Hello,

We supply linear components to firms that build Cartesian handling machines. We need an enclosed, motor-ready linear slide that they can bolt straight into their frames. We expect to take 1,500 a year, all with 200 mm of stroke.

It works level. It carries 15 kg, with the load's centre over the middle of the carriage and up to 50 mm above its mounting face. It must move at 500 mm/s, push with 170 N and repeat within 0.02 mm either way. If a program runs past the stroke at full speed, the servo must be able to stop the load before anything touches.

Our customers fit their own 100 W servo: 0.32 N m rated, 3,000 rpm, 40 mm frame, 30 mm pilot, four M4 screws on a 46 mm circle and an 8 x 25 mm shaft. Their tool plates take four M5 screws, 52 mm along the travel by 43 mm across, and two 3 mm dowels 43 mm apart across the travel. The slide is screwed down from above with M4 socket screws, with its covers on.

Without the motor it may be 460 mm long, 70 mm wide with everything fitted, 65 mm high and 2.2 kg.

The machines stand indoors among cardboard dust and a few light chips, which must stay out of the works. Greasing must need no dismantling. The controller needs both ends of travel and a reference position at 24 V, through one five-pole M8 plug (IEC 61076-2-104). A broken limit lead must stop the axis.

We want to buy it at about 240 euros. It will be built by a typical automation-component firm, with turning, milling, grinding, sheet metal, welding and assembly in house, and regular suppliers of castings, forgings, mouldings, extrusions, heat treatment, plating and catalogue parts.

Regards,
Purchasing, linear components

# The design

**Getting 170 N out of 0.32 N m**

The motor settles the drive. A belt driven directly needs a pulley radius of 0.32 / 170 = 1.9 mm, which can't be made, and a reducer adds cost and play. A plain screw at about half efficiency gives roughly 100 N. So I use a ball screw, and 500 mm/s at 3,000 rpm needs a 10 mm lead. The thrust is 0.32 x 2π / 0.010 x 0.85 = 171 N, which leaves no margin for seal drag. A 5 mm lead would halve the speed and a 20 mm lead would halve the thrust.

I take a rolled 12 mm C7 screw, bought with its nut and machined ends. Over a 309 mm span with a 10 mm root, its critical speed is above 12,000 rpm, even with both ends taken as hinged. A matched pair of 8 x 22 x 7 angular contact bearings takes the thrust at the motor end, and a 6 x 17 x 6 bearing floats at the tail. The servo's peak, usually three times rated, pushes with about 510 N. A bearing of this size stands over 1 kN.

A motor folded alongside puts 40 mm next to a 54 mm body, past the 70 mm limit, so it goes in line. A double disc clamp coupling, rated at 2 N m, joins the shafts. The screw's axis is 28 mm above the machine, so a 40 mm motor clears the surface by 8 mm.

**Balls in the base**

The obvious guide is a bought rail and block under the nut. With a 5 mm floor, about 29 mm for the nut's housing and 16 mm from there to the pads, a size 15 guide, 24 mm high, comes to 74 mm. Size 12 fits at about 63 mm, but it stands on a 12 mm rail and is one more dear bought part. I build the guide into the base instead: two rows of 3 mm balls, 29 mm apart, between hardened 100Cr6 rails. The price aim decides this.

Each base rail lies on a seat and against a land, both milled with those of the other rail in one holding. A lip of the extrusion is then rolled down on it. The rail's top slopes at 14 degrees, so the lip drives it down and back. The 53 mm carriage rails are bonded into milled slots. Each circuit holds 42 balls, 18 of them loaded, and they return through acetal tubes in the carriage.

At rated thrust, 170 N at the load's centre acts 80.5 mm above the screw, which is 13.7 N m of pitch. With the weight, that is about 60 N on the worst ball. A full-speed emergency stop is harder: 15 kg stopped from 0.5 m/s in 4.7 mm slows at 27 m/s². That is 400 N, acting 80.5 mm above the screw, or 32 N m. The worst ball then sees about 130 N and, by my estimate, 2,200 MPa, against 4,200 MPa for hardened raceways. The thin aluminium lip under each carriage rail gives way first, at an estimated 95 N m.

The base is 6063-T6, extruded, milled and anodised. It weighs about 0.5 kg; in steel it would add nearly 1 kg and break the mass limit. Its ledges carry M4 holes in rows 46 mm apart, so a 7 mm screw head clears the side covers by 0.5 mm.

Neither screw bearing can be adjusted, so pins place both housings. The bearing plate sits on a dowel and a diamond pin, 44 mm apart. The end block sits on two dowels, one of them in a slot of the base. The base's pin holes are held to 0.04 mm from the rails' seats and lands. The nut has 0.2 mm of room all round in its bore, centres itself on the screw and is then tightened.

**Closing the slot over a moving carriage**

A fixed lid with carriage arms reaching round it leaves two open slits along the whole travel. I use one slot and close it with a stainless spring strip, 31 mm wide and 0.1 mm thick, held down by magnets in the side covers. The strip passes through the carriage: acetal guides lift it 6 mm over the carriage's web, and sprung pressers lay it down again. At a 30 mm bend radius the stress is 193,000 x 0.1 / 60 = about 320 MPa, a third of the roughly 965 MPa at which full-hard 301 yields. Every pass bends the strip both ways, though, so its fatigue life is not shown and has to be worked out before release; a larger radius would lower the stress. The carriage's wings run 0.7 mm above the side covers.

Grease enters at a flush nipple on the carriage's side. Drillings take it to a groove round the nut, and from there to both ball circuits.

**Room to stop**

I estimate that the servo's peak torque stops 15 kg from 500 mm/s in 4.7 mm. Each limit trips 0.5 mm outside the stroke and 6.1 mm before its bumper, so 1.4 mm is left, or 2.8 ms at full speed for sensor and drive to react. The polyurethane bumpers can give 4.5 mm before metal meets.

The base length follows: 213.2 mm of travel between bumpers, 53 mm of slider, 8 mm of nut flange, 15 mm of bumpers, 28.8 mm of bearing housing and retainer, and a 20 mm end block make 338 mm. The motor end adds 70 mm and the end cap 7.5 mm. A 100 mm slider would resist pitch better, but would bring the slide to 462.5 mm.

Three slot sensors sit on brackets in a T-slot of the side cover, and a sheet flag on the carriage switches them. Their outputs conduct when lit, so a broken lead reads as a limit. The leads run outside the base to the M8 socket, and no cable crosses to the carriage.

The socket's front is 30 mm from the bearing plate, so a long straight plug reaches past the plate. With the socket's axis 3.5 mm outside the plate's flank, such a plug would foul it, and an angled one would have to be under 10 mm across where it passes the first mounting screw's head. So the axis lies 6.5 mm outside the flank and 7.6 mm from that head, which lets a straight plug under 13 mm across pass both.

**Making 1,500 a year**

Long, constant sections are extruded: base, side covers and carriage. The carriage, in 6061-T6, is then milled from the top, both ends and below, and drilled from both sides. The bearing plate, motor bracket and end block are milled from 6061-T6 bar, because their bearing seats, pilot bores and pin holes need machining anyway. The coupling cover, end cap and carriage cover are ABS mouldings with draft. Return caps and their inner guides, strip guides and pressers are moulded in acetal, which slides well. Strip, clamps, return plates and flag are laser cut, and the sensor and socket brackets are also bent. The rails are milled, hardened and ground; retainer, spacer and locknut are machined from C45 and blackened.

**Putting it together**

The carriage goes into the base with its first return cap on. The base stands on its motor end while the loaded balls are fed down between the raceways, and the second cap shuts them in. Screw, bearing plate, spacer and locknut follow. The nut's screws are tightened from the open far end, before the tail bearing and end block go in. Then come motor bracket, coupling, side covers and end cap. The strip's far end is clamped only after the carriage cover is on, because the pressers draw strip into the hump. No wire retains the balls, so the carriage stays in the base in service.

**How it measures up**

- Stroke 200 mm: met, with 6.6 mm to the bumper at each end.
- Speed 500 mm/s: met at 3,000 rpm.
- Thrust 170 N: 171 N before drag, which leaves 1 N for the seals, the preloaded bearings and the guide. They will take more, so it is narrowly missed at rated torque; by how much is to be tested.
- 15 kg, centre 50 mm up: met by estimate, with 32 N m of pitch in an emergency stop against the lips' 95 N m; the emergency stop is to be tested.
- Stopping before contact: 4.7 mm needed, 6.1 mm there, which is enough only if sensor, controller and drive react within 2.8 ms; to be tested. Slower ones need a longer base.
- Repeatability 0.02 mm: not shown; to be tested. The nut's axial play counts in full from either side, and its order must limit that play or call for a preloaded nut.
- Length 415.5 mm, or 427.5 mm over the motor screws as delivered, width 66.5 mm over the socket bracket, height 58.5 mm: met, against 460, 70 and 65 mm.
- Mass: estimated at 1.9 kg; to be weighed.
- Motor face, tool plate pattern and M4 screws from above: met; the carriage is moved aside to reach the screws.
- Greasing from outside: met.
- Broken limit lead stops the axis: met, with a controller that stops when a limit input goes dead.
- Signals through one M8 plug: met for a straight plug under 13 mm across, as the socket's axis is 33.5 - 27 = 6.5 mm outside the bearing plate.
- Dust and chips: to be tested, as the 0.7 mm running gap is not a seal. If dust gets through, the carriage needs wipers along it.
- Price, about 240 euros: not costed, so still open. The built-in guide, extrusions and mouldings are meant to serve it; the costing must also compare that guide with a bought size 12.

Some weak spots remain. The raceways need a grinding wheel dressed to their arch. The retainer's screws take only 0.5 N m, or it dishes. A full-speed crash into a bumper averages about 420 N, or 34 N m of pitch; its peak, against the 95 N m that the carriage's lips stand, has to be worked out from the bumper's stiffness and is to be tested. If it is too high, the bumpers must be longer. The 10 mm lead back-drives, so upright use would need a motor brake.

One question to you holds up the release: is the 170 N needed only in short pushes, where the servo may exceed its rated torque, or without a break, which takes a motor with more torque?

design.py (build123d, millimetres) builds the pieces and their assembly, and ends with product, the parts list, where each made piece names the folder of its shop programs. Its other words: bodies: what moves as one, the first standing still; joins: how the copies of a body hold; joints: a tree, each at 0 in the pose drawn; stops: copies that meet at the end of a range; couples: gears, screws, belts and cables; cables: drawn only; order: each copy with the way it comes from, and how far; show: about six seconds of the product at work; bends: pressed aside as the other moves; part_of: the larger machine; carries: the load of its use; yearly: how many are made in a year; spec: the ratings, loads, sizes and flows of such a product; drives: what moves each axis; tools: tool points with their payload; unit: two parts of one bought reducer or screw; tolerances: datums, sizes and fits that matter, by piece. Part 1 of 3:

FILE: design.py
"""Enclosed ball screw slide, 200 mm stroke, for a 100 W servo with a 40 mm frame. Y runs along the travel from the motor end of the base."""
from math import cos, radians, sin, sqrt, tan

from build123d import *


# Axis
STROKE, LEAD = 200, 10
AXIS_Z = 28
CARRIAGE_Y = 68.5
PITCHES = {2.5: 0.45, 3: 0.5, 4: 0.7, 5: 0.8, 8: 1}
CLEARANCE = {2.5: 2.9, 3: 3.4, 4: 4.5}
DRILL_POINT, MOUTH, EDGE, LEAD_IN = 118, 0.3, 0.3, 0.5
DOWEL_D, DOWEL_L, DOWEL_DEPTH, DOWEL_PILOT = 3, 10, 6, 0.6
DIAMOND_D, DIAMOND_LAND, DIAMOND_W = 2.98, 0.8, 2.4  # the bearing plate's second pin takes up 0.035 either way in the holes' distance
SET_POSITION, SET_PLACE = 0.04, 0.03  # the pins and faces that set the screw's bearings in line with the rails
DIAMOND_SHANK_D, DIAMOND_L = 3.02, 2 * DOWEL_DEPTH  # 3 u6 is tight in every H7 hole, so the lands stay as set; the two holes' floors shut the pin in

# Base
WIDTH, BASE_L, BASE_H, BASE_EDGE = 54, 338, 20, 0.8
FLANK_RELIEF, FLANK_RELIEF_Z = 0.2, (4.5, 15.5)
FLOOR_Z, CHANNEL_X = 5, 15.5
SOLE_RELIEF, SOLE_RELIEF_X = 0.5, 14
ROLLER_GROOVE_Z, ROLLER_GROOVE_W, ROLLER_GROOVE_DEPTH = 16.3, 2.6, 1.5  # the roller that closes the lip runs here
MOUNT_X, MOUNT_YS = 23, (25, 125, 225, 300)  # in the middle of each ledge, where an M4 socket head clears the side cover
END_SCREW_X, END_SCREW_ZS, END_TAP = 22, (5.5, 15.5), 10

# Ball guide
BALL_D, BALL_X, BALL_Z, RETURN_X, RETURN_D = 3, 14.5, 10.5, 7.5, 3.4
ROW_BALLS, ROW_INSET, TURN_STEP = 18, 0.8, 51.5
TUBE_D, TUBE_WALL, TUBE_BORE, TUBE_INSET = 4.5, 0.5, 4.6, 0.3  # liners of the return bores
# Each rail is ground from its seat and its back, which lie on faces milled in one holding, in place of grinding it once it is set in
RAIL_T, RAIL_H, RAIL_GAP = 3.5, 5.5, 0.3
RAIL_FLANK, RAIL_LAND, RAIL_RELIEF, RAIL_LIP = 14, 5, 0.3, 1.4  # a base rail's top slopes, so that the rolled lip drives it down and back
RAIL_INSET = 0.5  # a base rail ends short of the base's faces, as it grows in hardening and the base shrinks in the cold
RAIL_BOND = 0.1  # a carriage rail is bonded against the top and back of its slot, and epoxy fills this gap over the lip; balls and caps shut it in
RACE_R, RACE_ANGLE, RACE_PLAY = 0.52 * BALL_D, 50, 0.01  # Gothic arch; the contacts lie so many degrees above and below the level
RACE_SHIFT = RACE_R - BALL_D / 2 - RACE_PLAY
RACE_CENTRES = [(side * RACE_SHIFT * sin(radians(RACE_ANGLE)), RAIL_GAP + RACE_SHIFT * cos(radians(RACE_ANGLE))) for side in (1, -1)]
RACE_ROOT_D, BASE_ROOT_DEPTH, CARRIAGE_ROOT_DEPTH = 1.5, 2.15, 1.4  # relief for the wheel; the scoops run in the base rail's
RACE_MOUTH, RACE_MOUTH_L, CROWN, CROWN_L = 0.25, 0.6, 0.02, 3  # each raceway opens toward its ends, so that a ball takes its load gradually
TURN_X, TURN_R = (BALL_X + RETURN_X) / 2, (BALL_X - RETURN_X) / 2
CAP_T, CAP_H, CAP_Z, CAP_SCREW_X, CAP_SCREW_Z, CAP_TAP, RETURN_PLATE_T = 6.5, 8.6, -0.3, 3, -2.1, 5.5, 1  # heights from the balls' level
CAP_PEG_D, CAP_PEG_L, CAP_PEG_X, CAP_PEG_Z, CAP_PEG_HOLE, CAP_PEG_DEPTH = 2, 1.5, 3.5, 2.8, 2.05, 2
CAP_CORE, CAP_CORE_Z, CAP_CORE_DEPTH = (9.6, 2), 1.7, 3.6
CAP_CHANNEL, CAP_CHANNEL_Z = (1, 1.5), 0.8  # leads the grease to both turns
SCOOP_PLAY, SCOOP_CHEEK_START = 0.2, 3.2
GUIDE_H, GUIDE_PLAY = 5, 0.05
GATE_POCKET_R, GATE_POCKET_DEPTH = 1.3, 0.6  # room in the cap for a guide's gate vestige, whichever way round it lies

# Side covers and dust strip
WALL_X, WALL_T, WALL_TOP, WALL_EDGE, WALL_GAP = 19, 2, 46.3, 0.8, 0.3
SIDE_SCREW_Y, SIDE_SCREW_Z, SIDE_TAP, CENTRE_LINE = 6, 27, 7.1, 0.25
SLOT_Z, SLOT_MOUTH = 39.6, 3.2
SLOT_LIP, SLOT_W, SLOT_DEPTH, SLOT_BACK = 1, 6, 3, 1  # takes DIN 562 M3 square nuts
SLOT_RELIEF, SLOT_RELIEF_W = 0.5, 3.4  # for the screws' tips
FOOT_T, FOOT_H, FOOT_PLAY = 1, 1.5, 0.2  # each cover's foot stands in a groove of the base
LIP_X, LIP_Z = 12, 43.3
MAGNET_X, MAGNET_W, MAGNET_T, MAGNET_PLAY = 14.25, 2.4, 1.5, 0.05
STRIP_Z, STRIP_W, STRIP_PLAY, STRIP_INSET = 46, 31, 0.3, 0.5
STRIP_T, STRIP_R, STRIP_SLOPE, STRIP_STRAIGHT = 0.1, 30, 25, 0.8  # its way through the carriage
STRIP_HOLE_D = 6  # lets the strip be laid flat before it is clamped
STRIP_RUN = (2 * STRIP_R + STRIP_T) * sin(radians(STRIP_SLOPE)) + STRIP_STRAIGHT * cos(radians(STRIP_SLOPE))
STRIP_RISE = (2 * STRIP_R + STRIP_T) * (1 - cos(radians(STRIP_SLOPE))) + STRIP_STRAIGHT * sin(radians(STRIP_SLOPE))
CLAMP_W, CLAMP_L, CLAMP_T, CLAMP_R, CLAMP_SCREW_X, CLAMP_TAP = 30, 11, 1, 1, 7.5, 8

# Motor end
HEAD_BOTTOM, HEAD_TOP, HEAD_R = 0.5, 54, 3
BEARING_PLATE_T, HOUSING_L, MOTOR_PLATE_T, MOTOR_PLATE_EDGE = 12, 50, 8, 0.8
PILOT_D, MOTOR_PCD, MOTOR_TAP, MOTOR_SCREW_OUT = 30, 46, 11.2, 8  # flange of a 40 mm servo: 30 H7 pilot, four M4 on 46
WASHER_GAPS, KNURL_TEETH, KNURL_DEPTH = (0, 2.5, 5, 0.5), 28, 0.12
CHAMBER_D = 29.5
INNER_FLANGE_T, INNER_FLANGE_BORE, BRACKET_PCD, BRACKET_TAP = 4, 17, 23, 7
SPIGOT_D, SPIGOT_L, SPIGOT_PLAY, BRACKET_DOWEL_Z = 30, 2, 0.03, 47
WINDOW_FRAME, WINDOW_Z = 6, 34  # opening for the coupling's key
END_CBORE_D, END_CBORE_DEPTH = 7.5, 4.5
TONGUE_L, TONGUE_BOTTOM, TONGUE_FOOT_X, TONGUE_TOP_X, TONGUE_FLAT, TONGUE_R = 24, 14.5, 12.8, 10.5, 6, 1
HOOD_T, HOOD_R, HOOD_DRAFT, HOOD_GAP, HOOD_SCREW_Z, HOOD_SINK_D, HOOD_HOLE_D, HOOD_TAP = 2.4, 1.5, 1, 0.2, 22.3, 9.4, 5.4, 7
HOOD_Y = -BEARING_PLATE_T - HOUSING_L / 2
MOTOR_FACE_Y = -BEARING_PLATE_T - HOUSING_L - MOTOR_PLATE_T

# Ball screw and its bearings
SCREW_D, SCREW_BALL_D, SCREW_GROOVE, SCREW_STARTS = 12, 2.5, 1, 2
FIXED_BEARING, FLOATING_BEARING = (8, 22, 7), (6, 17, 6)  # 708A pair and 606
RETAINER_W, RETAINER_T, RETAINER_NOSE, RETAINER_PLAY, RETAINER_BORE, RETAINER_TAP = 26, 4.5, 1.3, 0.1, 18, 7
RETAINER_GAP = 0.3  # under its flange, so that the nose clamps the outer rings whatever their width
SEAT_RELIEF, SHAFT_BORE = 0.5, 14
SEAT_DEPTH = RETAINER_NOSE - RETAINER_GAP + 2 * FIXED_BEARING[2]
RETAINER_Y = TONGUE_L + RETAINER_GAP
SHOULDER_Y = RETAINER_Y - RETAINER_NOSE
SQUARE_PITCH = 20.5  # screws of retainer and nut flange
SPACER_D, SPACER_BORE, SPACER_L = 11.5, 8.1, 22
LOCKNUT_D, LOCKNUT_L, LOCKNUT_PIN_D, LOCKNUT_PIN_PCD, LOCKNUT_PIN_DEPTH = 16, 7, 2, 12, 3
LOCKNUT_Y = TONGUE_L - SEAT_DEPTH - SPACER_L
THREAD_SPARE, DRIVE_D, DRIVE_L = (2, 1), 6, 11.5
TAIL_Y, TAIL_STEP_D, TAIL_STEP_L, TAIL_END, CLIP = 322, 8.5, 1.5, 3, (5, 11, 0.7)  # DIN 6799 5
NUT_D, NUT_L, NUT_FLANGE, NUT_TAP = 24, 40, (27, 26, 8), 9  # its flange and its grease groove are machined to order
NUT_GROOVE, NUT_PORT_D = (3.5, 1), 1.2  # the groove carries grease round the barrel; the small port shares it between nut and guide
NUT_SEAT_D = 24.4  # the nut is centred on the screw, with the carriage at the motor end, before it is tightened
NUT_SEAL, SEAL_GROOVE_D, SEAL_GROOVE_W, SEAL_Y = (23.5, 1.5), 26.4, 2, -11.6  # an O-ring shuts the seat off from the screw's bore
BUMPER_D, BUMPER_BORE, BUMPER_L, BUMPER_SEAT, BUMPER_GRIP = 23, 17.6, 9.5, 2, 0.5  # it has room to give 4.5; a ring on its foot gives the grip
COUPLING_D, COUPLING_Y, COUPLING_TURN, MOTOR_SHAFT_D = 26, -54, 40, 8
HUB_L, HUB_SLIT, HUB_HOLE_R, HUB_HOLE_D, HUB_RELIEF_D, HUB_SEAT = 11, 0.8, 9, 5.5, 3, 4
HUB_GAP, DISC_T, DISC_GAP = 10, 0.6, 1

# Far end
BLOCK_L, BLOCK_SEAT_DEPTH, BLOCK_FILLET = 20, 11, 10
BLOCK_FIX_X, BLOCK_SCREW_Y, BLOCK_DOWEL_Y, BLOCK_TAP, BLOCK_SINK_D = 8.5, 14.5, 5.5, 8.6, 9  # from the far end
DOWEL_SLOT_L, DOWEL_SLOT_W = 4, 3.02  # in the base, 3 E7 wide: the block's second dowel only keeps it from turning
END_CAP_T, END_CAP_X, END_CAP_R, END_CAP_DRAFT = 7.5, 19.5, 1.5, 1
END_CAP_WALL, END_CAP_BOSS_D, END_CAP_CBORE_D, END_CAP_SEAT, END_CAP_TOP_Z, END_CAP_TAP = 1.6, 9, 6.2, 2.5, 38.5, 6.5

# Carriage
CARRIAGE_L, PAD_TOP, PAD_L, PAD_W, PAD_X, PAD_Y = 65, 58.5, 13, 7, 21.5, 26
PAD_TAP, PAD_MOUTH, PAD_DOWEL_DEPTH = 7.5, 0.4, 4.5  # M5
SLIDER_L = 53  # shorter than the pad bars, which leaves room to brake at both ends
SLIDER_X, SLIDER_BOTTOM, SLIDER_TOP, NECK_X = BALL_X - RAIL_GAP, 5.5, 42.5, 11.3
SLIDER_TOP_X, SLIDER_KNEE_Z = 13.5, 33
WEB_BOTTOM, WEB_TOP, WEB_Y, WEB_CORNER, BAR_X, BAR_TOP, BAR_RELIEF = 47, 51.7, 18, 3.5, 16.2, 55.8, 0.5
WING_X = PAD_X + PAD_W / 2
CATCH_Z, CATCH_DEPTH, CATCH_Y, CATCH_R = 49.1, 0.7, 22, 5
PORT_Y, PORT_Z = -7.5, 50
PORT_TAP, PASSAGE_D, RISER_TOP, PLUG_TAP = 5.5, 2, 49.5, 5.2  # grease way: nipple, riser, the nut's groove, riser, motor-end return cap
RAMP_L, RAMP_BACK, RAMP_RIB, RAMP_SCREW_X, RAMP_SCREW_Z, RAMP_TAP, RAMP_DRAFT, RAMP_ROOT_R = 14.5, 2.5, 2.6, 5, 4.3, 6.5, 0.7, 1
PRESSER_L, PRESSER_W, PRESSER_H, PRESSER_FLOAT = 30, 4, 4.5, 0.6  # it floats so far up and down
PRESSER_EAR_X, PRESSER_EAR_D, PRESSER_EAR_T, PRESSER_EAR_HOLE, PRESSER_SLEEVE = 19, 7.5, 1.4, 4.3, 2.2  # a sleeve on each ear keeps it upright
PRESSER_BOSS_D, PRESSER_POCKET_D, PRESSER_POCKET_DEPTH, PRESSER_CORE = 5.6, 3.4, 2.5, (10, 1.6)
PRESSER_Y, PRESSER_Z = WEB_Y + STRIP_RUN, STRIP_Z + STRIP_T + PRESSER_H
SPRING_D, SPRING_WIRE, SPRING_COILS, SPRING_FREE, SPRING_L = 3, 0.3, 8, 11, 6.3  # about 2 N on each presser
SPRING_Z = PRESSER_Z - PRESSER_POCKET_DEPTH

# Carriage cover
COVER_L, COVER_BOTTOM, COVER_TOP, COVER_DRAFT, COVER_EDGE = 115, 47.5, 57.5, 1, 0.8
COVER_KNEE_Y, NOSE_X, NOSE_TOP, NOSE_R = 42, 22, 53, 4
MOUTH_X, MOUTH_FLARE_X, MOUTH_KNEE_Z, MOUTH_TOP = 15, 19.5, 49.5, 50.8
PORT_NOTCH_W, PORT_NOTCH_TOP = 6.4, 54.5
KNOCKOUT_YS, KNOCKOUT_ZS, KNOCKOUT_SLIT, KNOCKOUT_R = (-3, 11), (50, 54.2), 1, 2
COVER_T, WINDOW_PLAY, WINDOW_DRAFT = 1.7, 0.4, 0.6
POST_D, POST_PILOT, POST_PILOT_DEPTH, SPRING_PEG_D, SPRING_PEG_L = 4, 1.6, 6, 2.1, 2.5  # carry the pressers and their springs
POST_Z = PRESSER_Z - PRESSER_EAR_T - PRESSER_FLOAT
BARB, BARB_W, BARB_LAND, BARB_PLAY = 0.6, 6, 0.3, 0.2

BACK_STOP = RETAINER_Y + RETAINER_T - BUMPER_SEAT + BUMPER_L + SLIDER_L / 2 - CARRIAGE_Y
FAR_STOP = BASE_L - BLOCK_L + BUMPER_SEAT - BUMPER_L - NUT_FLANGE[2] - SLIDER_L / 2 - CARRIAGE_Y
STROKE_START, LIMIT_MARGIN = (BACK_STOP + FAR_STOP - STROKE) / 2, 0.5

# Sensors, on the side away from the grease port; flag and brackets also fit the other side
FLAG_Y = sum(KNOCKOUT_YS) / 2
FLAG_W, FLAG_T, FLAG_HEAD, FLAG_SCREW_Y, FLAG_SCREW_Z, FLAG_TAP = 13, 1.5, 7, 3.25, 50, 6
FLAG_BLADE_YS, FLAG_KNEE_Z, FLAG_TIP_Z = (10, 22), 37, 30  # the blade keeps a limit dark right into the bumper
SENSOR_BODY, SENSOR_FOOT, SENSOR_FORK, SENSOR_SLOT = (13.4, 12, 12), 4, 4.5, 6
SENSOR_PITCH, SENSOR_HOLE_D, SENSOR_SCREW_Y, LEAD_D = 8, 3.2, 6, 2.7
SENSOR_X, SHELF_Z, HOME_OFFSET = 26.3, 22.5, 28
LIMIT_YS = (CARRIAGE_Y + STROKE_START - LIMIT_MARGIN + FLAG_BLADE_YS[0], CARRIAGE_Y + STROKE_START + STROKE + LIMIT_MARGIN + FLAG_BLADE_YS[1])
SENSOR_YS = (LIMIT_YS[0], LIMIT_YS[0] + HOME_OFFSET, LIMIT_YS[1])
BRACKET_W, BRACKET_T, BRACKET_TOP, BRACKET_SCREW_Y, BRACKET_R, SHELF_W = 10, 2, 43.5, 17, 0.9, 14
SOCKET_X, SOCKET_Y, SOCKET_Z, SOCKET_SCREW_Y, SOCKET_LEG, SOCKET_LEG_R = 33.5, 39, 27, 10.5, (20.5, 12.5), 6  # it faces the motor, short of the flag's reach and far enough out for a straight plug to pass the bearing plate
SOCKET_D, SOCKET_PITCH, SOCKET_FRONT, SOCKET_HEX, SOCKET_THREAD_L, SOCKET_L = 8, 0.5, 9, (10, 2), 5, 14  # M8 connector to IEC 61076-2-104
LEAD_Z, LEAD_CLIP_YS, LEAD_CLIP = SHELF_Z + SENSOR_FOOT / 2, (250, 200, 150), (10, 8, 0.8)  # the leads run below the flag
LEAD_CLIP_LIFT = LEAD_CLIP[2] + LEAD_D / 2 + 0.1


def front(y):
    """A plane across the travel that faces the motor."""
    return Plane(origin=(0, y, 0), x_dir=(1, 0, 0), z_dir=(0, -1, 0))


def rear(y):
    """A plane across the travel that faces the far end."""
    return Plane(origin=(0, y, 0), x_dir=(-1, 0, 0), z_dir=(0, 1, 0))


def facing(point, way):
    """A place whose Z points out of the work."""
    return Plane(origin=point, z_dir=way).location


def both_sides(half):
    """A whole outline from its +X half."""
    return [*half, *((-x, z) for x, z in reversed(half))]


def square(pitch, z=0):
    return [(sx * pitch / 2, z + sz * pitch / 2) for sx, sz in ((1, 1), (-1, 1), (-1, -1), (1, -1))]


def core_d(size):
    return round(size - PITCHES[size], 2)


def core_depth(size, depth):
    return round(depth + 1.5 * PITCHES[size] + 0.1, 1)


def point_length(d):
    return d / 2 / tan(radians(DRILL_POINT / 2))


class SteppedHole(BasePartObject):
    """A hole down from the face through (diameter, depth) steps, with a chamfered mouth and, if pointed, a drill's cone."""

    def __init__(self, *steps, mouth=MOUTH, pointed=False):
        radius = steps[0][0] / 2
        outline, top = [(0, 0), (radius + mouth, 0)] if mouth else [(0, 0)], mouth
        for d, depth in steps:
            outline += [(d / 2, -top), (d / 2, -depth)]
            top = depth
        outline.append((0, -top - pointed * point_length(steps[-1][0])))
        section = Face(Wire.make_polygon([(r, 0, z) for r, z in outline]))
        super().__init__(Solid.revolve(section, 360, Axis.Z), mode=Mode.SUBTRACT)


def tapped_hole(size, depth, mouth=MOUTH):
    return SteppedHole((size, depth), (core_d(size), core_depth(size, depth)), mouth=mouth, pointed=True)


def dowel_hole(mouth=MOUTH, depth=DOWEL_DEPTH):
    """A reamed hole; its pilot drill goes deeper."""
    return SteppedHole((DOWEL_D, depth), (DOWEL_D - 0.2, depth + DOWEL_PILOT), mouth=mouth, pointed=True)


def rail_top(depth):
    """Height of a base rail's sloping top over the balls' level, at a depth behind its face."""
    return RAIL_H / 2 + depth * tan(radians(RAIL_FLANK))


def base_recess():
    """The recess of a base rail, top first: the roller's groove, the lip, the land for the rail's back, and its seat."""
    def over(x, gap=0):
        return x, BALL_Z + rail_top(x - BALL_X - RAIL_GAP) + gap
    root = CHANNEL_X + ROLLER_GROOVE_DEPTH
    return [(CHANNEL_X, ROLLER_GROOVE_Z + ROLLER_GROOVE_W / 2), (root, ROLLER_GROOVE_Z + EDGE), (root, ROLLER_GROOVE_Z - EDGE),
            (CHANNEL_X, ROLLER_GROOVE_Z - ROLLER_GROOVE_W / 2), over(CHANNEL_X), over(CHANNEL_X + RAIL_LIP), over(CHANNEL_X + RAIL_LIP + RAIL_RELIEF, RAIL_RELIEF),
            over(BASE_LAND_X + RAIL_RELIEF, RAIL_RELIEF), (BASE_LAND_X + RAIL_RELIEF, SEAT_Z + RAIL_LAND), (BASE_LAND_X, SEAT_Z + RAIL_LAND),
            (BASE_LAND_X, SEAT_Z), (CHANNEL_X, SEAT_Z)]


# Extruded and milled outlines, as (x, z)
FOOT_X, SLOT_X, BASE_LAND_X, CARRIAGE_LAND_X = WALL_X - WALL_T, WALL_X - SLOT_DEPTH, BALL_X + RAIL_GAP + RAIL_T, SLIDER_X - RAIL_T
SEAT_Z = BALL_Z - RAIL_H / 2
RAIL_SLOT_ZS = (SEAT_Z - RAIL_BOND, SEAT_Z + RAIL_H)
BASE_SECTION = both_sides([
    (SOLE_RELIEF_X, SOLE_RELIEF), (SOLE_RELIEF_X + SOLE_RELIEF, 0), (WIDTH / 2 - EDGE, 0), (WIDTH / 2, EDGE),
    (WIDTH / 2, FLANK_RELIEF_Z[0]), (WIDTH / 2 - FLANK_RELIEF, FLANK_RELIEF_Z[0] + FLANK_RELIEF),
    (WIDTH / 2 - FLANK_RELIEF, FLANK_RELIEF_Z[1] - FLANK_RELIEF), (WIDTH / 2, FLANK_RELIEF_Z[1]),
    (WIDTH / 2, BASE_H - BASE_EDGE), (WIDTH / 2 - BASE_EDGE, BASE_H),
    (FOOT_X + FOOT_T + FOOT_PLAY, BASE_H), (FOOT_X + FOOT_T + FOOT_PLAY, BASE_H - FOOT_H - FOOT_PLAY),
    (FOOT_X - FOOT_PLAY, BASE_H - FOOT_H - FOOT_PLAY), (FOOT_X - FOOT_PLAY, BASE_H), (CHANNEL_X, BASE_H),
    *base_recess(), (CHANNEL_X, FLOOR_Z + LEAD_IN), (CHANNEL_X - LEAD_IN, FLOOR_Z)])
SIDE_COVER_SECTION = [
    (FOOT_X, BASE_H - FOOT_H), (FOOT_X + FOOT_T, BASE_H - FOOT_H), (FOOT_X + FOOT_T, BASE_H), (WALL_X - LEAD_IN, BASE_H), (WALL_X, BASE_H + LEAD_IN),
    (WALL_X, SIDE_SCREW_Z - CENTRE_LINE), (WALL_X - CENTRE_LINE, SIDE_SCREW_Z), (WALL_X, SIDE_SCREW_Z + CENTRE_LINE),
    (WALL_X, SLOT_Z - SLOT_MOUTH / 2), (WALL_X - SLOT_LIP, SLOT_Z - SLOT_MOUTH / 2), (WALL_X - SLOT_LIP, SLOT_Z - SLOT_W / 2),
    (SLOT_X, SLOT_Z - SLOT_W / 2), (SLOT_X, SLOT_Z - SLOT_RELIEF_W / 2 - SLOT_RELIEF), (SLOT_X - SLOT_RELIEF, SLOT_Z - SLOT_RELIEF_W / 2),
    (SLOT_X - SLOT_RELIEF, SLOT_Z + SLOT_RELIEF_W / 2), (SLOT_X, SLOT_Z + SLOT_RELIEF_W / 2 + SLOT_RELIEF), (SLOT_X, SLOT_Z + SLOT_W / 2),
    (WALL_X - SLOT_LIP, SLOT_Z + SLOT_W / 2), (WALL_X - SLOT_LIP, SLOT_Z + SLOT_MOUTH / 2), (WALL_X, SLOT_Z + SLOT_MOUTH / 2),
    (WALL_X, WALL_TOP - WALL_EDGE), (WALL_X - WALL_EDGE, WALL_TOP), (STRIP_W / 2 + STRIP_PLAY, WALL_TOP), (STRIP_W / 2 + STRIP_PLAY, STRIP_Z),
    (MAGNET_X + MAGNET_W / 2 + MAGNET_PLAY, STRIP_Z), (MAGNET_X + MAGNET_W / 2 + MAGNET_PLAY, STRIP_Z - MAGNET_T),
    (MAGNET_X - MAGNET_W / 2 - MAGNET_PLAY, STRIP_Z - MAGNET_T), (MAGNET_X - MAGNET_W / 2 - MAGNET_PLAY, STRIP_Z),
    (LIP_X, STRIP_Z), (LIP_X, LIP_Z), (SLOT_X - SLOT_RELIEF - SLOT_BACK, LIP_Z), (SLOT_X - SLOT_RELIEF - SLOT_BACK, SLOT_Z - SLOT_RELIEF_W / 2 - SLOT_RELIEF),
    (SLOT_X - SLOT_BACK, SLOT_Z - SLOT_W / 2 - LEAD_IN), (FOOT_X, SLOT_Z - SLOT_W)]
CARRIAGE_SECTION = both_sides([
    (SLIDER_X, SLIDER_BOTTOM), (SLIDER_X, RAIL_SLOT_ZS[0]), (CARRIAGE_LAND_X, RAIL_SLOT_ZS[0]), (CARRIAGE_LAND_X, RAIL_SLOT_ZS[1]), (SLIDER_X, RAIL_SLOT_ZS[1]),
    (SLIDER_X, SLIDER_KNEE_Z), (SLIDER_TOP_X, SLIDER_KNEE_Z + SLIDER_X - SLIDER_TOP_X), (SLIDER_TOP_X, SLIDER_TOP),
    (NECK_X, SLIDER_TOP), (NECK_X, WEB_BOTTOM), (WING_X, WEB_BOTTOM),
    (WING_X, PAD_TOP), (WING_X - PAD_W, PAD_TOP), (WING_X - PAD_W, BAR_TOP - BAR_RELIEF), (BAR_X, BAR_TOP - BAR_RELIEF), (BAR_X, WEB_TOP)])
TONGUE_HALF = [(TONGUE_FOOT_X, TONGUE_BOTTOM), (WALL_X - WALL_T, SIDE_SCREW_Z - TONGUE_FLAT / 2),
               (WALL_X - WALL_T, SIDE_SCREW_Z + TONGUE_FLAT / 2), (TONGUE_TOP_X, STRIP_Z)]
TONGUE_SECTION = both_sides(TONGUE_HALF)
BLOCK_SECTION = both_sides([(TONGUE_FOOT_X, FLOOR_Z), *TONGUE_HALF])
HEAD_SECTION = both_sides([(WIDTH / 2, HEAD_BOTTOM), (WIDTH / 2, HEAD_TOP)])
HOOD_X = WIDTH / 2 - HOOD_GAP / 2
HOOD_TOP = HEAD_TOP - HOOD_GAP / 2


def housing_x(z):
    """Half the width of the coupling housing, which follows the draft inside its cover."""
    return HOOD_X - HOOD_T - (z - HOOD_SCREW_Z) * tan(radians(HOOD_DRAFT))


HOUSING_SECTION = both_sides([(housing_x(z), z) for z in (HEAD_BOTTOM, HOOD_TOP - HOOD_T - HOOD_GAP)])
MOUNT_HOLES = [(side * MOUNT_X, y) for side in (1, -1) for y in MOUNT_YS]
END_SCREWS = [(side * END_SCREW_X, z) for side in (1, -1) for z in END_SCREW_ZS]
END_DOWELS = [(side * END_SCREW_X, BALL_Z) for side in (1, -1)]
END_CAP_SCREWS = [*END_DOWELS, (0, END_CAP_TOP_Z)]
MOTOR_SCREWS = square(MOTOR_PCD / sqrt(2), AXIS_Z)
BRACKET_SCREWS = square(BRACKET_PCD / sqrt(2), AXIS_Z)
SQUARE_SCREWS = square(SQUARE_PITCH, AXIS_Z)
PAD_HOLES = [(sx * PAD_X, sy * PAD_Y) for sx in (1, -1) for sy in (1, -1)]
PAD_DOWELS = [(PAD_X, 0), (-PAD_X, 0)]
RETURN_BORES = [(RETURN_X, BALL_Z), (-RETURN_X, BALL_Z)]
CAP_SCREWS = [(side * CAP_SCREW_X, BALL_Z + CAP_SCREW_Z) for side in (1, -1)]
CAP_PEGS = [(side * CAP_PEG_X, BALL_Z + CAP_PEG_Z) for side in (1, -1)]
CAP_FEED = (0, BALL_Z + CAP_CHANNEL_Z)
RAMP_SCREWS = [(side * RAMP_SCREW_X, SLIDER_TOP + RAMP_SCREW_Z) for side in (1, -1)]
FLAG_SCREWS = [(side * WING_X, FLAG_Y + way * FLAG_SCREW_Y, FLAG_SCREW_Z) for side in (-1, 1) for way in (1, -1)]
FLAG_OUTLINE = [(FLAG_W / 2, -FLAG_HEAD / 2), (FLAG_W / 2, FLAG_HEAD / 2), (-FLAG_W / 2, FLAG_HEAD / 2), (-FLAG_W / 2, -FLAG_HEAD / 2),
                *((FLAG_Y - FLAG_BLADE_YS[k], z - FLAG_SCREW_Z) for k, z in ((1, FLAG_KNEE_Z + FLAG_HEAD / 2), (1, FLAG_TIP_Z), (0, FLAG_TIP_Z), (0, FLAG_KNEE_Z)))]
SHELF_X = SENSOR_X - WALL_X
SHELF_HOLES = [(SHELF_X + side * SENSOR_PITCH / 2, SENSOR_SCREW_Y) for side in (1, -1)]


def outline(points, radius=0):
    """A sketch of a polygon, with its corners rounded."""
    with BuildSketch() as shape:
        Polygon(*points, align=None)
        if radius:
            fillet(shape.vertices(), radius)
    return shape.sketch


def turned(points):
    """A solid of revolution about Z from (radius, z) points."""
    with BuildPart() as part:
        with BuildSketch(Plane.XZ):
            Polygon(*points, align=None)
        revolve(axis=Axis.Z)
    return part.part


def make_base(section=BASE_SECTION):
    """Drawn with its lips rolled down on the rails."""
    with BuildPart() as base:
        with BuildSketch(front(0)):
            add(outline(section))
        extrude(amount=-BASE_L)
        with Locations(Plane.XY.offset(BASE_H)), Locations(*MOUNT_HOLES):
            SteppedHole((CLEARANCE[4], BASE_H))
        with Locations(front(0)):  # for the bearing plate
            with Locations(*END_SCREWS):
                tapped_hole(4, END_TAP)
            with Locations(*END_DOWELS):
                dowel_hole()
        with Locations(rear(BASE_L)), Locations(*END_DOWELS):  # for the end cap
            tapped_hole(3, END_CAP_TAP)
        for side in (1, -1):  # for the end block
            with Locations(facing((side * BLOCK_FIX_X, BASE_L - BLOCK_SCREW_Y, SOLE_RELIEF), (0, 0, -1))):
                SteppedHole((CLEARANCE[4], FLOOR_Z), mouth=(BLOCK_SINK_D - CLEARANCE[4]) / 2)
        with Locations(facing((BLOCK_FIX_X, BASE_L - BLOCK_DOWEL_Y, SOLE_RELIEF), (0, 0, -1))):  # a hole and a slot for its dowels
            SteppedHole((DOWEL_D, FLOOR_Z))
        with BuildSketch(Plane.XY.offset(SOLE_RELIEF)), Locations((-BLOCK_FIX_X, BASE_L - BLOCK_DOWEL_Y)):
            SlotOverall(DOWEL_SLOT_L, DOWEL_SLOT_W)
        extrude(amount=FLOOR_Z, mode=Mode.SUBTRACT)
        chamfer(base.edges(Select.LAST).group_by(Axis.Z)[0], MOUTH)
    return base.part


def race_mouth(length):
    """The lead-in and the crown at a rail's +Y end, as (radius, y) about the balls' line."""
    ball, start = BALL_D / 2 + RACE_PLAY, length / 2 - RACE_MOUTH_L
    return [(ball - CROWN / 2, start - 1.5 * CROWN_L), (ball + CROWN, start), (ball + RACE_MOUTH, length / 2)]


def make_rail(length, low, top, back_top, root_depth):
    """A raceway along Y: its face is z = 0, its back below, and its seat on the -X side.."""
    with BuildPart() as rail:
        with BuildSketch(front(0)) as section:
            Polygon((-low, 0), (-low, -RAIL_T), (back_top, -RAIL_T), (top, 0), align=None)
            chamfer(section.vertices().group_by(Axis.Y)[0], EDGE)
            with Locations((0, RAIL_T / 2 - root_depth)):
                SlotOverall(RAIL_T, RACE_ROOT_D, rotation=90, mode=Mode.SUBTRACT)
        extrude(amount=length / 2, both=True)
        with BuildSketch(front(0)):
            for centre, mode in zip(RACE_CENTRES, (Mode.ADD, Mode.INTERSECT)):
                with Locations(centre):
                    Circle(RACE_R, mode=mode)
        extrude(amount=length / 2, both=True, mode=Mode.SUBTRACT)
        mouth = race_mouth(length)
        with Locations(*(Plane(origin=(0, 0, RAIL_GAP), x_dir=(0, 0, 1), z_dir=(0, way, 0)) for way in (1, -1))):
            add(turned([(0, mouth[0][1]), *mouth, (0, length / 2)]), mode=Mode.SUBTRACT)
    return rail.part


# Each rail's length, its seat and its top from the balls' level, its top at the back, and the depth of its root
BASE_RAIL = (BASE_L - 2 * RAIL_INSET, RAIL_H / 2, rail_top(0), rail_top(RAIL_T), BASE_ROOT_DEPTH)
CARRIAGE_RAIL = (SLIDER_L, RAIL_H / 2, RAIL_H / 2, RAIL_H / 2, CARRIAGE_ROOT_DEPTH)


def make_base_rail():
    return make_rail(*BASE_RAIL)


def make_carriage_rail():
    return make_rail(*CARRIAGE_RAIL)


def make_side_cover():
    with BuildPart() as cover:
        with BuildSketch(front(0)):
            add(outline(SIDE_COVER_SECTION))
        extrude(amount=BASE_L / 2 - WALL_GAP, both=True)
        with Locations(Plane.YZ.offset(WALL_X)), Locations((0, SIDE_SCREW_Z)), GridLocations(BASE_L - 2 * SIDE_SCREW_Y, 0, 2, 1):
            SteppedHole((CLEARANCE[4], WALL_T), mouth=0)
    return cover.part


def cover_and_clamp_holes(way):
    """Threads for the side covers and the strip clamp in a block that runs inward from y = 0."""
    sides = [facing((side * (WALL_X - WALL_T), way * SIDE_SCREW_Y, SIDE_SCREW_Z), (side, 0, 0)) for side in (1, -1)]
    tops = [Pos(side * CLAMP_SCREW_X, way * CLAMP_L / 2, STRIP_Z) for side in (1, -1)]
    return sides, tops


def make_bearing_plate():
    sides, tops = cover_and_clamp_holes(1)
    with BuildPart() as plate:
        with BuildSketch(front(0)):
            add(outline(HEAD_SECTION, HEAD_R))
        extrude(amount=BEARING_PLATE_T)
        chamfer(plate.edges().group_by(Axis.Y)[0], EDGE)
        with BuildSketch(front(0)):  # the tongue lies between the side covers
            add(outline(TONGUE_SECTION, TONGUE_R))
        extrude(amount=-TONGUE_L)
        with Locations(rear(TONGUE_L)):
            with Locations((0, AXIS_Z)):
                SteppedHole((FIXED_BEARING[1], SEAT_DEPTH), (RETAINER_BORE, SEAT_DEPTH + SEAT_RELIEF), (SHAFT_BORE, TONGUE_L + BEARING_PLATE_T), mouth=LEAD_IN)
            with Locations(*SQUARE_SCREWS):
                tapped_hole(3, RETAINER_TAP, mouth=0)
        with Locations(rear(0)), Locations(*END_DOWELS):
            dowel_hole(mouth=0)
        with Locations(front(-BEARING_PLATE_T)):
            with Locations((0, AXIS_Z)):
                SteppedHole((SPIGOT_D, SPIGOT_L + SEAT_RELIEF), mouth=LEAD_IN)
            with Locations(*END_SCREWS):
                SteppedHole((END_CBORE_D, END_CBORE_DEPTH), (CLEARANCE[4], BEARING_PLATE_T), mouth=0)
            with Locations((0, BRACKET_DOWEL_Z)):
                dowel_hole()
        with Locations(front(-BEARING_PLATE_T + SPIGOT_L + SEAT_RELIEF)), Locations(*BRACKET_SCREWS):
            tapped_hole(3, BRACKET_TAP)
        with Locations(*sides):
            tapped_hole(4, SIDE_TAP)
        with Locations(*tops):
            tapped_hole(4, CLAMP_TAP)
    return plate.part


def make_motor_bracket():
    """Motor plate and coupling housing in one; the motor face is y = 0."""
    length = MOTOR_PLATE_T + HOUSING_L
    with BuildPart() as bracket:
        with BuildSketch(front(0)):
            add(outline(HEAD_SECTION, HEAD_R))
        extrude(amount=-MOTOR_PLATE_T)
        chamfer(bracket.edges().group_by(Axis.Y)[0], MOTOR_PLATE_EDGE)
        with BuildSketch(front(MOTOR_PLATE_T)):
            add(outline(HOUSING_SECTION, HOOD_R))
        extrude(amount=-HOUSING_L)
        with BuildSketch(front(length)), Locations((0, AXIS_Z)):
            Circle((SPIGOT_D - SPIGOT_PLAY) / 2)
        extrude(amount=-SPIGOT_L)
        chamfer(bracket.edges().group_by(Axis.Y)[-1], EDGE)
        with Locations((0, MOTOR_PLATE_T + HOUSING_L / 2, WINDOW_Z)):
            Box(WIDTH, HOUSING_L - 2 * WINDOW_FRAME, HEAD_TOP, align=(Align.CENTER, Align.CENTER, Align.MIN), mode=Mode.SUBTRACT)
        with Locations(front(0)):
            with Locations((0, AXIS_Z)):
                SteppedHole((PILOT_D, MOTOR_PLATE_T), (CHAMBER_D, length - INNER_FLANGE_T), (INNER_FLANGE_BORE, length + SPIGOT_L))
            with Locations(*MOTOR_SCREWS):
                tapped_hole(4, MOTOR_TAP)
        with Locations(rear(length + SPIGOT_L)), Locations(*BRACKET_SCREWS):
            SteppedHole((CLEARANCE[3], SPIGOT_L + INNER_FLANGE_T), mouth=0)
        with Locations(rear(length)), Locations((0, BRACKET_DOWEL_Z)):
            SteppedHole((DOWEL_D, WINDOW_FRAME), mouth=0)
        with Locations(*(facing((side * housing_x(HOOD_SCREW_Z), MOTOR_PLATE_T + HOUSING_L / 2, HOOD_SCREW_Z), (side, 0, 0)) for side in (1, -1))):
            with Locations((0, 0, MOUTH / 3)):
                tapped_hole(4, HOOD_TAP + MOUTH / 3, mouth=MOUTH + MOUTH / 3)
    return bracket.part


def make_coupling_cover():
    inside = HOOD_TOP - HOOD_T
    with BuildPart() as cover:
        with BuildSketch(front(0)) as section:
            Polygon(*both_sides([(HOOD_X, HEAD_BOTTOM), (HOOD_X, HOOD_TOP)]), align=None)
            fillet(section.vertices().group_by(Axis.Y)[-1], HEAD_R)
            add(outline(both_sides([(housing_x(z), z) for z in (-HEAD_R, inside)]), HOOD_R), mode=Mode.SUBTRACT)
        extrude(amount=HOUSING_L / 2 - HOOD_GAP, both=True)
        with Locations(*(facing((side * HOOD_X, 0, HOOD_SCREW_Z), (side, 0, 0)) for side in (1, -1))):
            SteppedHole((HOOD_HOLE_D, 2 * HOOD_T), mouth=(HOOD_SINK_D - HOOD_HOLE_D) / 2)
    return cover.part


def make_end_block():
    """Carries the floating bearing."""
    sides, tops = cover_and_clamp_holes(-1)
    with BuildPart() as block:
        with BuildSketch(front(0)) as section:
            Polygon(*BLOCK_SECTION, align=None)
            corners = section.vertices().group_by(Axis.Y)
            fillet(corners[1], BLOCK_FILLET)
            fillet([v for v in section.vertices() if any(abs(v.Y - z) < 1e-6 for _, z in BLOCK_SECTION)], TONGUE_R)
        extrude(amount=BLOCK_L)
        with Locations(front(-BLOCK_L)), Locations((0, AXIS_Z)):
            SteppedHole((BUMPER_D, BUMPER_SEAT), (SHAFT_BORE, BLOCK_L))
        with Locations(front(BUMPER_SEAT - BLOCK_L)), Locations((0, AXIS_Z)):
            SteppedHole((FLOATING_BEARING[1], BLOCK_SEAT_DEPTH - BUMPER_SEAT))
        with Locations(rear(0)), Locations((0, END_CAP_TOP_Z)):
            tapped_hole(3, END_CAP_TAP)
        with Locations(*sides):
            tapped_hole(4, SIDE_TAP)
        with Locations(*tops):
            tapped_hole(4, CLAMP_TAP)
        for side in (1, -1):
            with Locations(facing((side * BLOCK_FIX_X, -BLOCK_SCREW_Y, FLOOR_Z), (0, 0, -1))):
                tapped_hole(4, BLOCK_TAP)
            with Locations(facing((side * BLOCK_FIX_X, -BLOCK_DOWEL_Y, FLOOR_Z), (0, 0, -1))):
                dowel_hole()
    return block.part


def end_cap_notches():
    """Square nuts go into the sensor slots through these."""
    with BuildPart() as notches:
        with BuildSketch(rear(0)), Locations((0, SLOT_Z)), GridLocations(2 * SLOT_X + SLOT_W, 0, 2, 1):
            RectangleRounded(SLOT_W, SLOT_W, LEAD_IN)
        extrude(amount=END_CAP_T - END_CAP_WALL, taper=END_CAP_DRAFT)
    return notches.part


def make_end_cap():
    """A shallow tray with the outline of base and side covers; its rim is y = 0."""
    wall, groove_low = END_CAP_WALL, SLOT_Z - SLOT_W / 2
    with BuildPart() as cap:
        with BuildSketch(rear(0)):
            add(outline(both_sides([(WIDTH / 2, SOLE_RELIEF), (WIDTH / 2, BASE_H), (END_CAP_X, BASE_H), (END_CAP_X, WALL_TOP)]), END_CAP_R))
        extrude(amount=END_CAP_T, taper=END_CAP_DRAFT)
        fillet(cap.edges().group_by(Axis.Y)[-1], LEAD_IN)
        add(end_cap_notches(), mode=Mode.SUBTRACT)
        with BuildSketch(rear(0)):
            add(outline(both_sides([(WIDTH / 2 - wall, SOLE_RELIEF + wall), (WIDTH / 2 - wall, BASE_H - wall), (END_CAP_X - wall, BASE_H - wall),
                                    (END_CAP_X - wall, groove_low - wall), (SLOT_X - wall, groove_low - wall), (SLOT_X - wall, WALL_TOP - wall)]), WALL_EDGE))
        extrude(amount=END_CAP_T - wall, taper=END_CAP_DRAFT, mode=Mode.SUBTRACT)
        fillet(cap.faces(Select.LAST).filter_by(Axis.Y).sort_by(Axis.Y)[-1].edges(), LEAD_IN)
        with Locations(rear(0)), Locations(*END_CAP_SCREWS):
            Cone(END_CAP_BOSS_D / 2, END_CAP_BOSS_D / 2 + 0.1, END_CAP_T - wall, align=(Align.CENTER, Align.CENTER, Align.MIN))
            with Locations((0, 0, END_CAP_SEAT)):
                Cone(END_CAP_CBORE_D / 2, END_CAP_CBORE_D / 2 + 0.1, END_CAP_T, align=(Align.CENTER, Align.CENTER, Align.MIN), mode=Mode.SUBTRACT)
                SteppedHole((CLEARANCE[3], END_CAP_SEAT), mouth=0)
    return cap.part


def make_retainer():
    """Clamps the outer rings of the bearing pair and holds a bumper."""
    with BuildPart() as retainer:
        with BuildSketch():
            RectangleRounded(RETAINER_W, RETAINER_W, (RETAINER_W - SQUARE_PITCH) / 2)
        extrude(amount=RETAINER_T)
        with BuildSketch():
            Circle((FIXED_BEARING[1] - RETAINER_PLAY) / 2)
        extrude(amount=-RETAINER_NOSE)
        chamfer(retainer.edges().group_by(Axis.Z)[0], EDGE)
        with Locations((0, 0, RETAINER_T)):
            SteppedHole((BUMPER_D, BUMPER_SEAT), (RETAINER_BORE, RETAINER_T + RETAINER_NOSE))
            with Locations(*square(SQUARE_PITCH)):
                SteppedHole((CLEARANCE[3], RETAINER_T), mouth=0)
    return retainer.part


def make_spacer():
    with BuildPart() as spacer:
        with BuildSketch():
            Circle(SPACER_D / 2)
            Circle(SPACER_BORE / 2, mode=Mode.SUBTRACT)
        extrude(amount=SPACER_L)
        chamfer(spacer.edges().filter_by(GeomType.CIRCLE), EDGE)
    return spacer.part


def make_locknut():
    """M8 x 1, with two holes for a pin spanner and a set screw."""
    with BuildPart() as nut:
        with BuildSketch():
            Circle(LOCKNUT_D / 2)
            Circle(FIXED_BEARING[0] / 2, mode=Mode.SUBTRACT)
        extrude(amount=LOCKNUT_L)
        chamfer(nut.edges().filter_by(GeomType.CIRCLE), EDGE)
        with Locations((0, 0, LOCKNUT_L)), PolarLocations(LOCKNUT_PIN_PCD / 2, 2):
            SteppedHole((LOCKNUT_PIN_D, LOCKNUT_PIN_DEPTH), mouth=0, pointed=True)
        with Locations(facing((0, LOCKNUT_D / 2, LOCKNUT_L / 2), (0, 1, 0))):
            SteppedHole((3, LOCKNUT_D / 2), mouth=0)
    return nut.part


def make_bumper():
    ring = (BUMPER_D + BUMPER_GRIP) / 2
    with BuildPart() as bumper:
        with BuildSketch(Plane.XZ) as section:
            Polygon((BUMPER_BORE / 2, 0), (ring - EDGE, 0), (ring, EDGE), (ring, BUMPER_SEAT - LEAD_IN), (BUMPER_D / 2, BUMPER_SEAT),
                    (BUMPER_D / 2 - EDGE, BUMPER_L), (BUMPER_BORE / 2 + EDGE / 2, BUMPER_L), align=None)
            fillet(section.vertices().group_by(Axis.Y)[-1], LEAD_IN)
        revolve(axis=Axis.Z)
    return bumper.part

def make_carriage():
    """Slider, neck and pad bars in one extrusion, about the middle of its length."""
    half, end = CARRIAGE_L / 2, SLIDER_L / 2
    with BuildPart() as carriage:
        with BuildSketch(front(0)):
            add(outline(CARRIAGE_SECTION))
        extrude(amount=half, both=True)
        with BuildSketch(Plane.XY.offset(BAR_TOP)), GridLocations(0, PAD_Y, 1, 2):
            Rectangle(WIDTH, PAD_Y - PAD_L)
        extrude(amount=PAD_L, mode=Mode.SUBTRACT)
        pad_tops = carriage.faces().group_by(Axis.Z)[-1]
        chamfer([edge for face in pad_tops for edge in face.edges()], EDGE)
        with BuildSketch(Plane.XY.offset(SLIDER_TOP)), GridLocations(0, 2 * WEB_Y + half, 1, 2):  # room for the strip to fall
            RectangleRounded(2 * BAR_X, half, WEB_CORNER)
        extrude(amount=PAD_TOP - SLIDER_TOP, mode=Mode.SUBTRACT)
        with BuildSketch(Plane.XY), GridLocations(0, SLIDER_L + half, 1, 2):  # the slider's ends
            Rectangle(WIDTH, half)
        extrude(amount=SLIDER_TOP, mode=Mode.SUBTRACT)
        with BuildSketch(Plane.XY.offset(CATCH_Z)):  # the cover's barbs catch here
            with GridLocations(2 * (WING_X - CATCH_DEPTH + CATCH_R), 2 * CATCH_Y + half, 2, 2):
                SlotCenterToCenter(half, 2 * CATCH_R, rotation=90)
        extrude(amount=WEB_BOTTOM - CATCH_Z, mode=Mode.SUBTRACT)
        with Locations((0, 0, PAD_TOP)):
            with Locations(*PAD_HOLES):
                tapped_hole(5, PAD_TAP, mouth=PAD_MOUTH)
            with Locations(*PAD_DOWELS):
                dowel_hole(depth=PAD_DOWEL_DEPTH)
        with Locations(rear(end)):  # ball nut and return bores
            with Locations((0, AXIS_Z)):
                SteppedHole((NUT_SEAT_D, NUT_L + LEAD_IN), (SHAFT_BORE, SLIDER_L), mouth=EDGE)
            with Locations(*SQUARE_SCREWS):
                tapped_hole(3, NUT_TAP, mouth=0)
            with Locations(*RETURN_BORES):
                SteppedHole((TUBE_BORE, SLIDER_L), mouth=0)
        with Locations(rear(SEAL_Y)), Locations((0, AXIS_Z)):
            Cylinder(SEAL_GROOVE_D / 2, SEAL_GROOVE_W, mode=Mode.SUBTRACT)
        with Locations(rear(end), front(-end)):  # return caps
            with Locations(*CAP_SCREWS):
                tapped_hole(2.5, CAP_TAP, mouth=0)
            with Locations(*CAP_PEGS):
                SteppedHole((CAP_PEG_HOLE, CAP_PEG_DEPTH), mouth=0, pointed=True)
        with Locations(rear(WEB_Y), front(-WEB_Y)), Locations(*RAMP_SCREWS):  # strip guides
            tapped_hole(2.5, RAMP_TAP, mouth=0)
        with Locations(facing((WING_X, PORT_Y, PORT_Z), (1, 0, 0))):
            tapped_hole(4, PORT_TAP, mouth=0)
            SteppedHole((PASSAGE_D, WING_X), mouth=0, pointed=True)
        with Locations(facing((0, PORT_Y, SLIDER_BOTTOM), (0, 0, -1))):  # the riser meets the nut's groove above and below
            SteppedHole((5, PLUG_TAP), (core_d(5), RISER_TOP - SLIDER_BOTTOM), mouth=0, pointed=True)
        with Locations(front(-end)), Locations(CAP_FEED):  # from the riser to the return cap's channel
            SteppedHole((PASSAGE_D, end + PORT_Y), mouth=0)
        with Locations(*(facing(spot, (spot[0], 0, 0)) for spot in FLAG_SCREWS)):  # for the flag, on either side
            tapped_hole(3, FLAG_TAP)
    return carriage.part


def make_return_tube():
    """Keeps the returning balls off the aluminium."""
    with BuildPart() as tube:
        with BuildSketch(front(0)):
            Circle(TUBE_D / 2)
            Circle(TUBE_D / 2 - TUBE_WALL, mode=Mode.SUBTRACT)
        extrude(amount=SLIDER_L / 2 - TUBE_INSET, both=True)
    return tube.part


def cap_hollows():
    """All that opens in the return cap's face: the turns, split from their guides on the balls' path, pockets for the guides' gates, the grease channel and the screw holes."""
    with BuildPart() as hollows:
        with Locations(Plane.XZ), GridLocations(2 * TURN_X, 0, 2, 1):
            Torus(TURN_R, RETURN_D / 2, rotation=(0, 0, -90))
            Cylinder(TURN_R + GUIDE_PLAY, GUIDE_H + 2 * GUIDE_PLAY, rotation=(0, 0, -90))
            Cylinder(GATE_POCKET_R, GUIDE_H + 2 * GATE_POCKET_DEPTH, rotation=(0, 0, -90))
        with Locations((0, CAP_CHANNEL_Z)):
            Box(2 * RETURN_X, CAP_CHANNEL[0], 2 * CAP_CHANNEL[1])
        with Locations((0, CAP_SCREW_Z)), GridLocations(2 * CAP_SCREW_X, 0, 2, 1):
            Cone(CLEARANCE[2.5] / 2 + 0.08, CLEARANCE[2.5] / 2, CAP_T, align=(Align.CENTER, Align.CENTER, Align.MIN))
    return hollows.part


def make_return_cap():
    """Turns both rows of balls."""
    with BuildPart() as cap:
        with BuildSketch(), Locations((0, CAP_Z)):
            RectangleRounded(2 * SLIDER_X, CAP_H, WALL_EDGE)
        extrude(amount=CAP_T, taper=RAMP_DRAFT)
        with BuildSketch():  # each scoop's tip runs in the base rail's root, outside the balls, and meets them on the tangent
            SlotOverall(2 * (BALL_X + RAIL_GAP + BASE_ROOT_DEPTH - SCOOP_PLAY), RACE_ROOT_D - 2 * SCOOP_PLAY)
        extrude(amount=CAP_T, taper=RAMP_DRAFT)
        with BuildSketch(Plane.XY.offset(SCOOP_CHEEK_START)):  # behind the tip it fills the raceway
            SlotCenterToCenter(2 * BALL_X, BALL_D - 2 * SCOOP_PLAY)
        extrude(amount=CAP_T - SCOOP_CHEEK_START, taper=RAMP_DRAFT)
        add(cap_hollows(), mode=Mode.SUBTRACT)
        with BuildSketch(Plane.XY.offset(CAP_T)), Locations((0, CAP_CORE_Z)):  # cored from the back
            SlotOverall(*CAP_CORE)
        extrude(amount=-CAP_CORE_DEPTH, taper=COVER_DRAFT, mode=Mode.SUBTRACT)
        with Locations((0, CAP_PEG_Z)), GridLocations(2 * CAP_PEG_X, 0, 2, 1):
            Cone(CAP_PEG_D / 2 - 0.1, CAP_PEG_D / 2, CAP_PEG_L, align=(Align.CENTER, Align.CENTER, Align.MAX))
    return cap.part


def make_return_guide():
    """Half a spool, which forms the inner half of a turn."""
    with BuildPart() as guide:
        with BuildSketch(Plane.XY):
            Rectangle(TURN_R, GUIDE_H, align=(Align.MIN, Align.CENTER))
            with Locations((TURN_R, 0)):
                Circle(RETURN_D / 2, mode=Mode.SUBTRACT)
        revolve(axis=Axis((0, 0, 0), (0, -1, 0)), revolution_arc=180)
    return guide.part


def make_return_plate():
    with BuildPart() as plate:
        with BuildSketch():
            with Locations((0, CAP_Z)):
                RectangleRounded(2 * (SLIDER_X - EDGE), CAP_H, CLAMP_R)
            with Locations((0, CAP_SCREW_Z)), GridLocations(2 * CAP_SCREW_X, 0, 2, 1):
                Circle(CLEARANCE[2.5] / 2, mode=Mode.SUBTRACT)
        extrude(amount=RETURN_PLATE_T)
    return plate.part


def make_strip_guide():
    """Three runners on a back plate, which lift the strip over the carriage's web."""
    crest, slope = STRIP_Z + STRIP_RISE - SLIDER_TOP, radians(STRIP_SLOPE)
    knee = (STRIP_R * sin(slope), crest - STRIP_R * (1 - cos(slope)))
    tip = (RAMP_L, knee[1] - (RAMP_L - knee[0]) * tan(slope))
    with BuildPart() as guide:
        with BuildSketch(rear(0)):
            Rectangle(2 * NECK_X, 2 * crest, align=(Align.CENTER, Align.MIN))
        extrude(amount=RAMP_BACK, taper=RAMP_DRAFT)
        with BuildSketch(rear(0)), GridLocations(NECK_X - RAMP_RIB / 2, 0, 3, 1):
            Rectangle(RAMP_RIB, 2 * crest, align=(Align.CENTER, Align.MIN))
        extrude(amount=RAMP_L, taper=RAMP_DRAFT)
        roots = guide.edges().filter_by(lambda edge: abs(edge.center().Y - RAMP_BACK) < 0.01 and edge.length > 1.5 * crest and abs(edge.center().X) < NECK_X - 1)
        fillet(roots, RAMP_ROOT_R)
        with BuildSketch(Plane.YZ) as ramp:
            with BuildLine():
                RadiusArc((0, crest), knee, STRIP_R)
                Polyline(knee, tip, (RAMP_L, -1), (0, -1), (0, crest))
            make_face()
            fillet(ramp.vertices().sort_by_distance((*tip, 0))[0], TONGUE_R)
        extrude(amount=WING_X, both=True, mode=Mode.INTERSECT)
        with Locations(rear(RAMP_BACK)), Locations((0, RAMP_SCREW_Z)), GridLocations(2 * RAMP_SCREW_X, 0, 2, 1):
            SteppedHole((CLEARANCE[2.5], RAMP_BACK), mouth=0)
    return guide.part


def presser_hollows():
    """All that opens in the presser's back: the spring's pocket and the sleeves' bores, each with a funnel, and two cores."""
    mouths = [(side * PRESSER_EAR_X, 0, PRESSER_SLEEVE) for side in (1, -1)]
    with BuildPart() as hollows:
        for spots, d, depth in (([(0, 0)], PRESSER_POCKET_D, PRESSER_POCKET_DEPTH), (mouths, PRESSER_EAR_HOLE, PRESSER_SLEEVE + PRESSER_EAR_T)):
            with Locations(*spots):
                add(turned([(0, 0), (0, -depth), (d / 2, -depth), (d / 2, -MOUTH), (d / 2 + MOUTH, 0)]))
        with BuildSketch(), GridLocations((PRESSER_L + PRESSER_BOSS_D) / 2, 0, 2, 1):
            SlotOverall(*PRESSER_CORE)
        extrude(amount=-PRESSER_POCKET_DEPTH, taper=COVER_DRAFT)
    return hollows.part


def make_strip_presser():
    """Lays the strip down on the magnets. It slides on two posts of the cover, whose screws keep it captive."""
    with BuildPart() as presser:
        with BuildSketch():
            Rectangle(PRESSER_L, PRESSER_W)
        extrude(amount=-PRESSER_H, taper=COVER_DRAFT)
        fillet(presser.edges().group_by(Axis.Z)[0].filter_by(Axis.X), PRESSER_W / 2 - LEAD_IN / 2)
        with BuildSketch():
            Rectangle(2 * PRESSER_EAR_X, PRESSER_W - EDGE)
            with GridLocations(2 * PRESSER_EAR_X, 0, 2, 1):
                Circle(PRESSER_EAR_D / 2)
        extrude(amount=-PRESSER_EAR_T)
        with BuildSketch(), GridLocations(2 * PRESSER_EAR_X, 0, 2, 1):
            Circle(PRESSER_EAR_D / 2)
        extrude(amount=PRESSER_SLEEVE, taper=COVER_DRAFT)
        with BuildSketch():
            Circle(PRESSER_BOSS_D / 2)
        extrude(amount=-PRESSER_POCKET_DEPTH - CLAMP_T, taper=COVER_DRAFT)
        add(presser_hollows(), mode=Mode.SUBTRACT)
    return presser.part


def make_presser_spring():
    """A coil spring at its fitted length."""
    return turned([(SPRING_D / 2 - SPRING_WIRE, 0), (SPRING_D / 2, 0), (SPRING_D / 2, SPRING_L), (SPRING_D / 2 - SPRING_WIRE, SPRING_L)])


def cover_body(inset):
    """The carriage cover as a solid, or the room inside it."""
    half, fall = COVER_L / 2, (COVER_TOP - NOSE_TOP) / (COVER_L / 2 - COVER_KNEE_Y)
    with BuildPart() as body:
        with BuildSketch(Plane.XY.offset(COVER_BOTTOM)) as plan:
            Polygon(*both_sides([(NOSE_X, -half), (WIDTH / 2, -COVER_KNEE_Y), (WIDTH / 2, COVER_KNEE_Y), (NOSE_X, half)]), align=None)
            ends = plan.vertices().group_by(Axis.Y)
            fillet(ends[0] + ends[-1], NOSE_R)
            if inset:
                offset(amount=-inset, kind=Kind.INTERSECTION)
        extrude(amount=COVER_TOP - COVER_BOTTOM + 1, taper=COVER_DRAFT)
        with BuildSketch(Plane.YZ):
            Polygon(*both_sides([(half + 1, 0), (half + 1, NOSE_TOP - fall - inset), (COVER_KNEE_Y - LEAD_IN, COVER_TOP - inset)]), align=None)
        extrude(amount=WIDTH, both=True, mode=Mode.INTERSECT)
        roof = body.faces().filter_by(lambda face: face.normal_at().Z > 0.5)
        fillet([edge for face in roof for edge in face.edges() if abs(edge.center().X) > 1 or abs(edge.center().Y) > half - inset - 1], COVER_EDGE)
    return body.part


def cover_openings():
    """The notches in the carriage cover's rim: mouths for the strip, the grease port, and the flag's gap."""
    with BuildPart() as openings:
        for plane in (rear(COVER_L / 2 - COVER_T - 1), front(COVER_T + 1 - COVER_L / 2)):
            with BuildSketch(plane):
                Polygon(*both_sides([(MOUTH_FLARE_X, COVER_BOTTOM), (MOUTH_X + 0.1, MOUTH_KNEE_Z), (MOUTH_X, MOUTH_TOP)]), align=None)
            extrude(amount=2 * COVER_T)
        for x, y, width, top, radius in ((WING_X, PORT_Y, PORT_NOTCH_W, PORT_NOTCH_TOP, PORT_NOTCH_W / 2 - 0.3), (-WING_X - 3, FLAG_Y, FLAG_W + 2, KNOCKOUT_ZS[1], CLAMP_R)):
            with BuildSketch(Plane.YZ.offset(x)) as notch:
                with Locations((y, COVER_BOTTOM)):
                    Trapezoid(width, top - COVER_BOTTOM, 90 - 2 * COVER_DRAFT, align=(Align.CENTER, Align.MIN))
                fillet(notch.vertices().group_by(Axis.Y)[-1], radius)
            extrude(amount=3)
    return openings.part
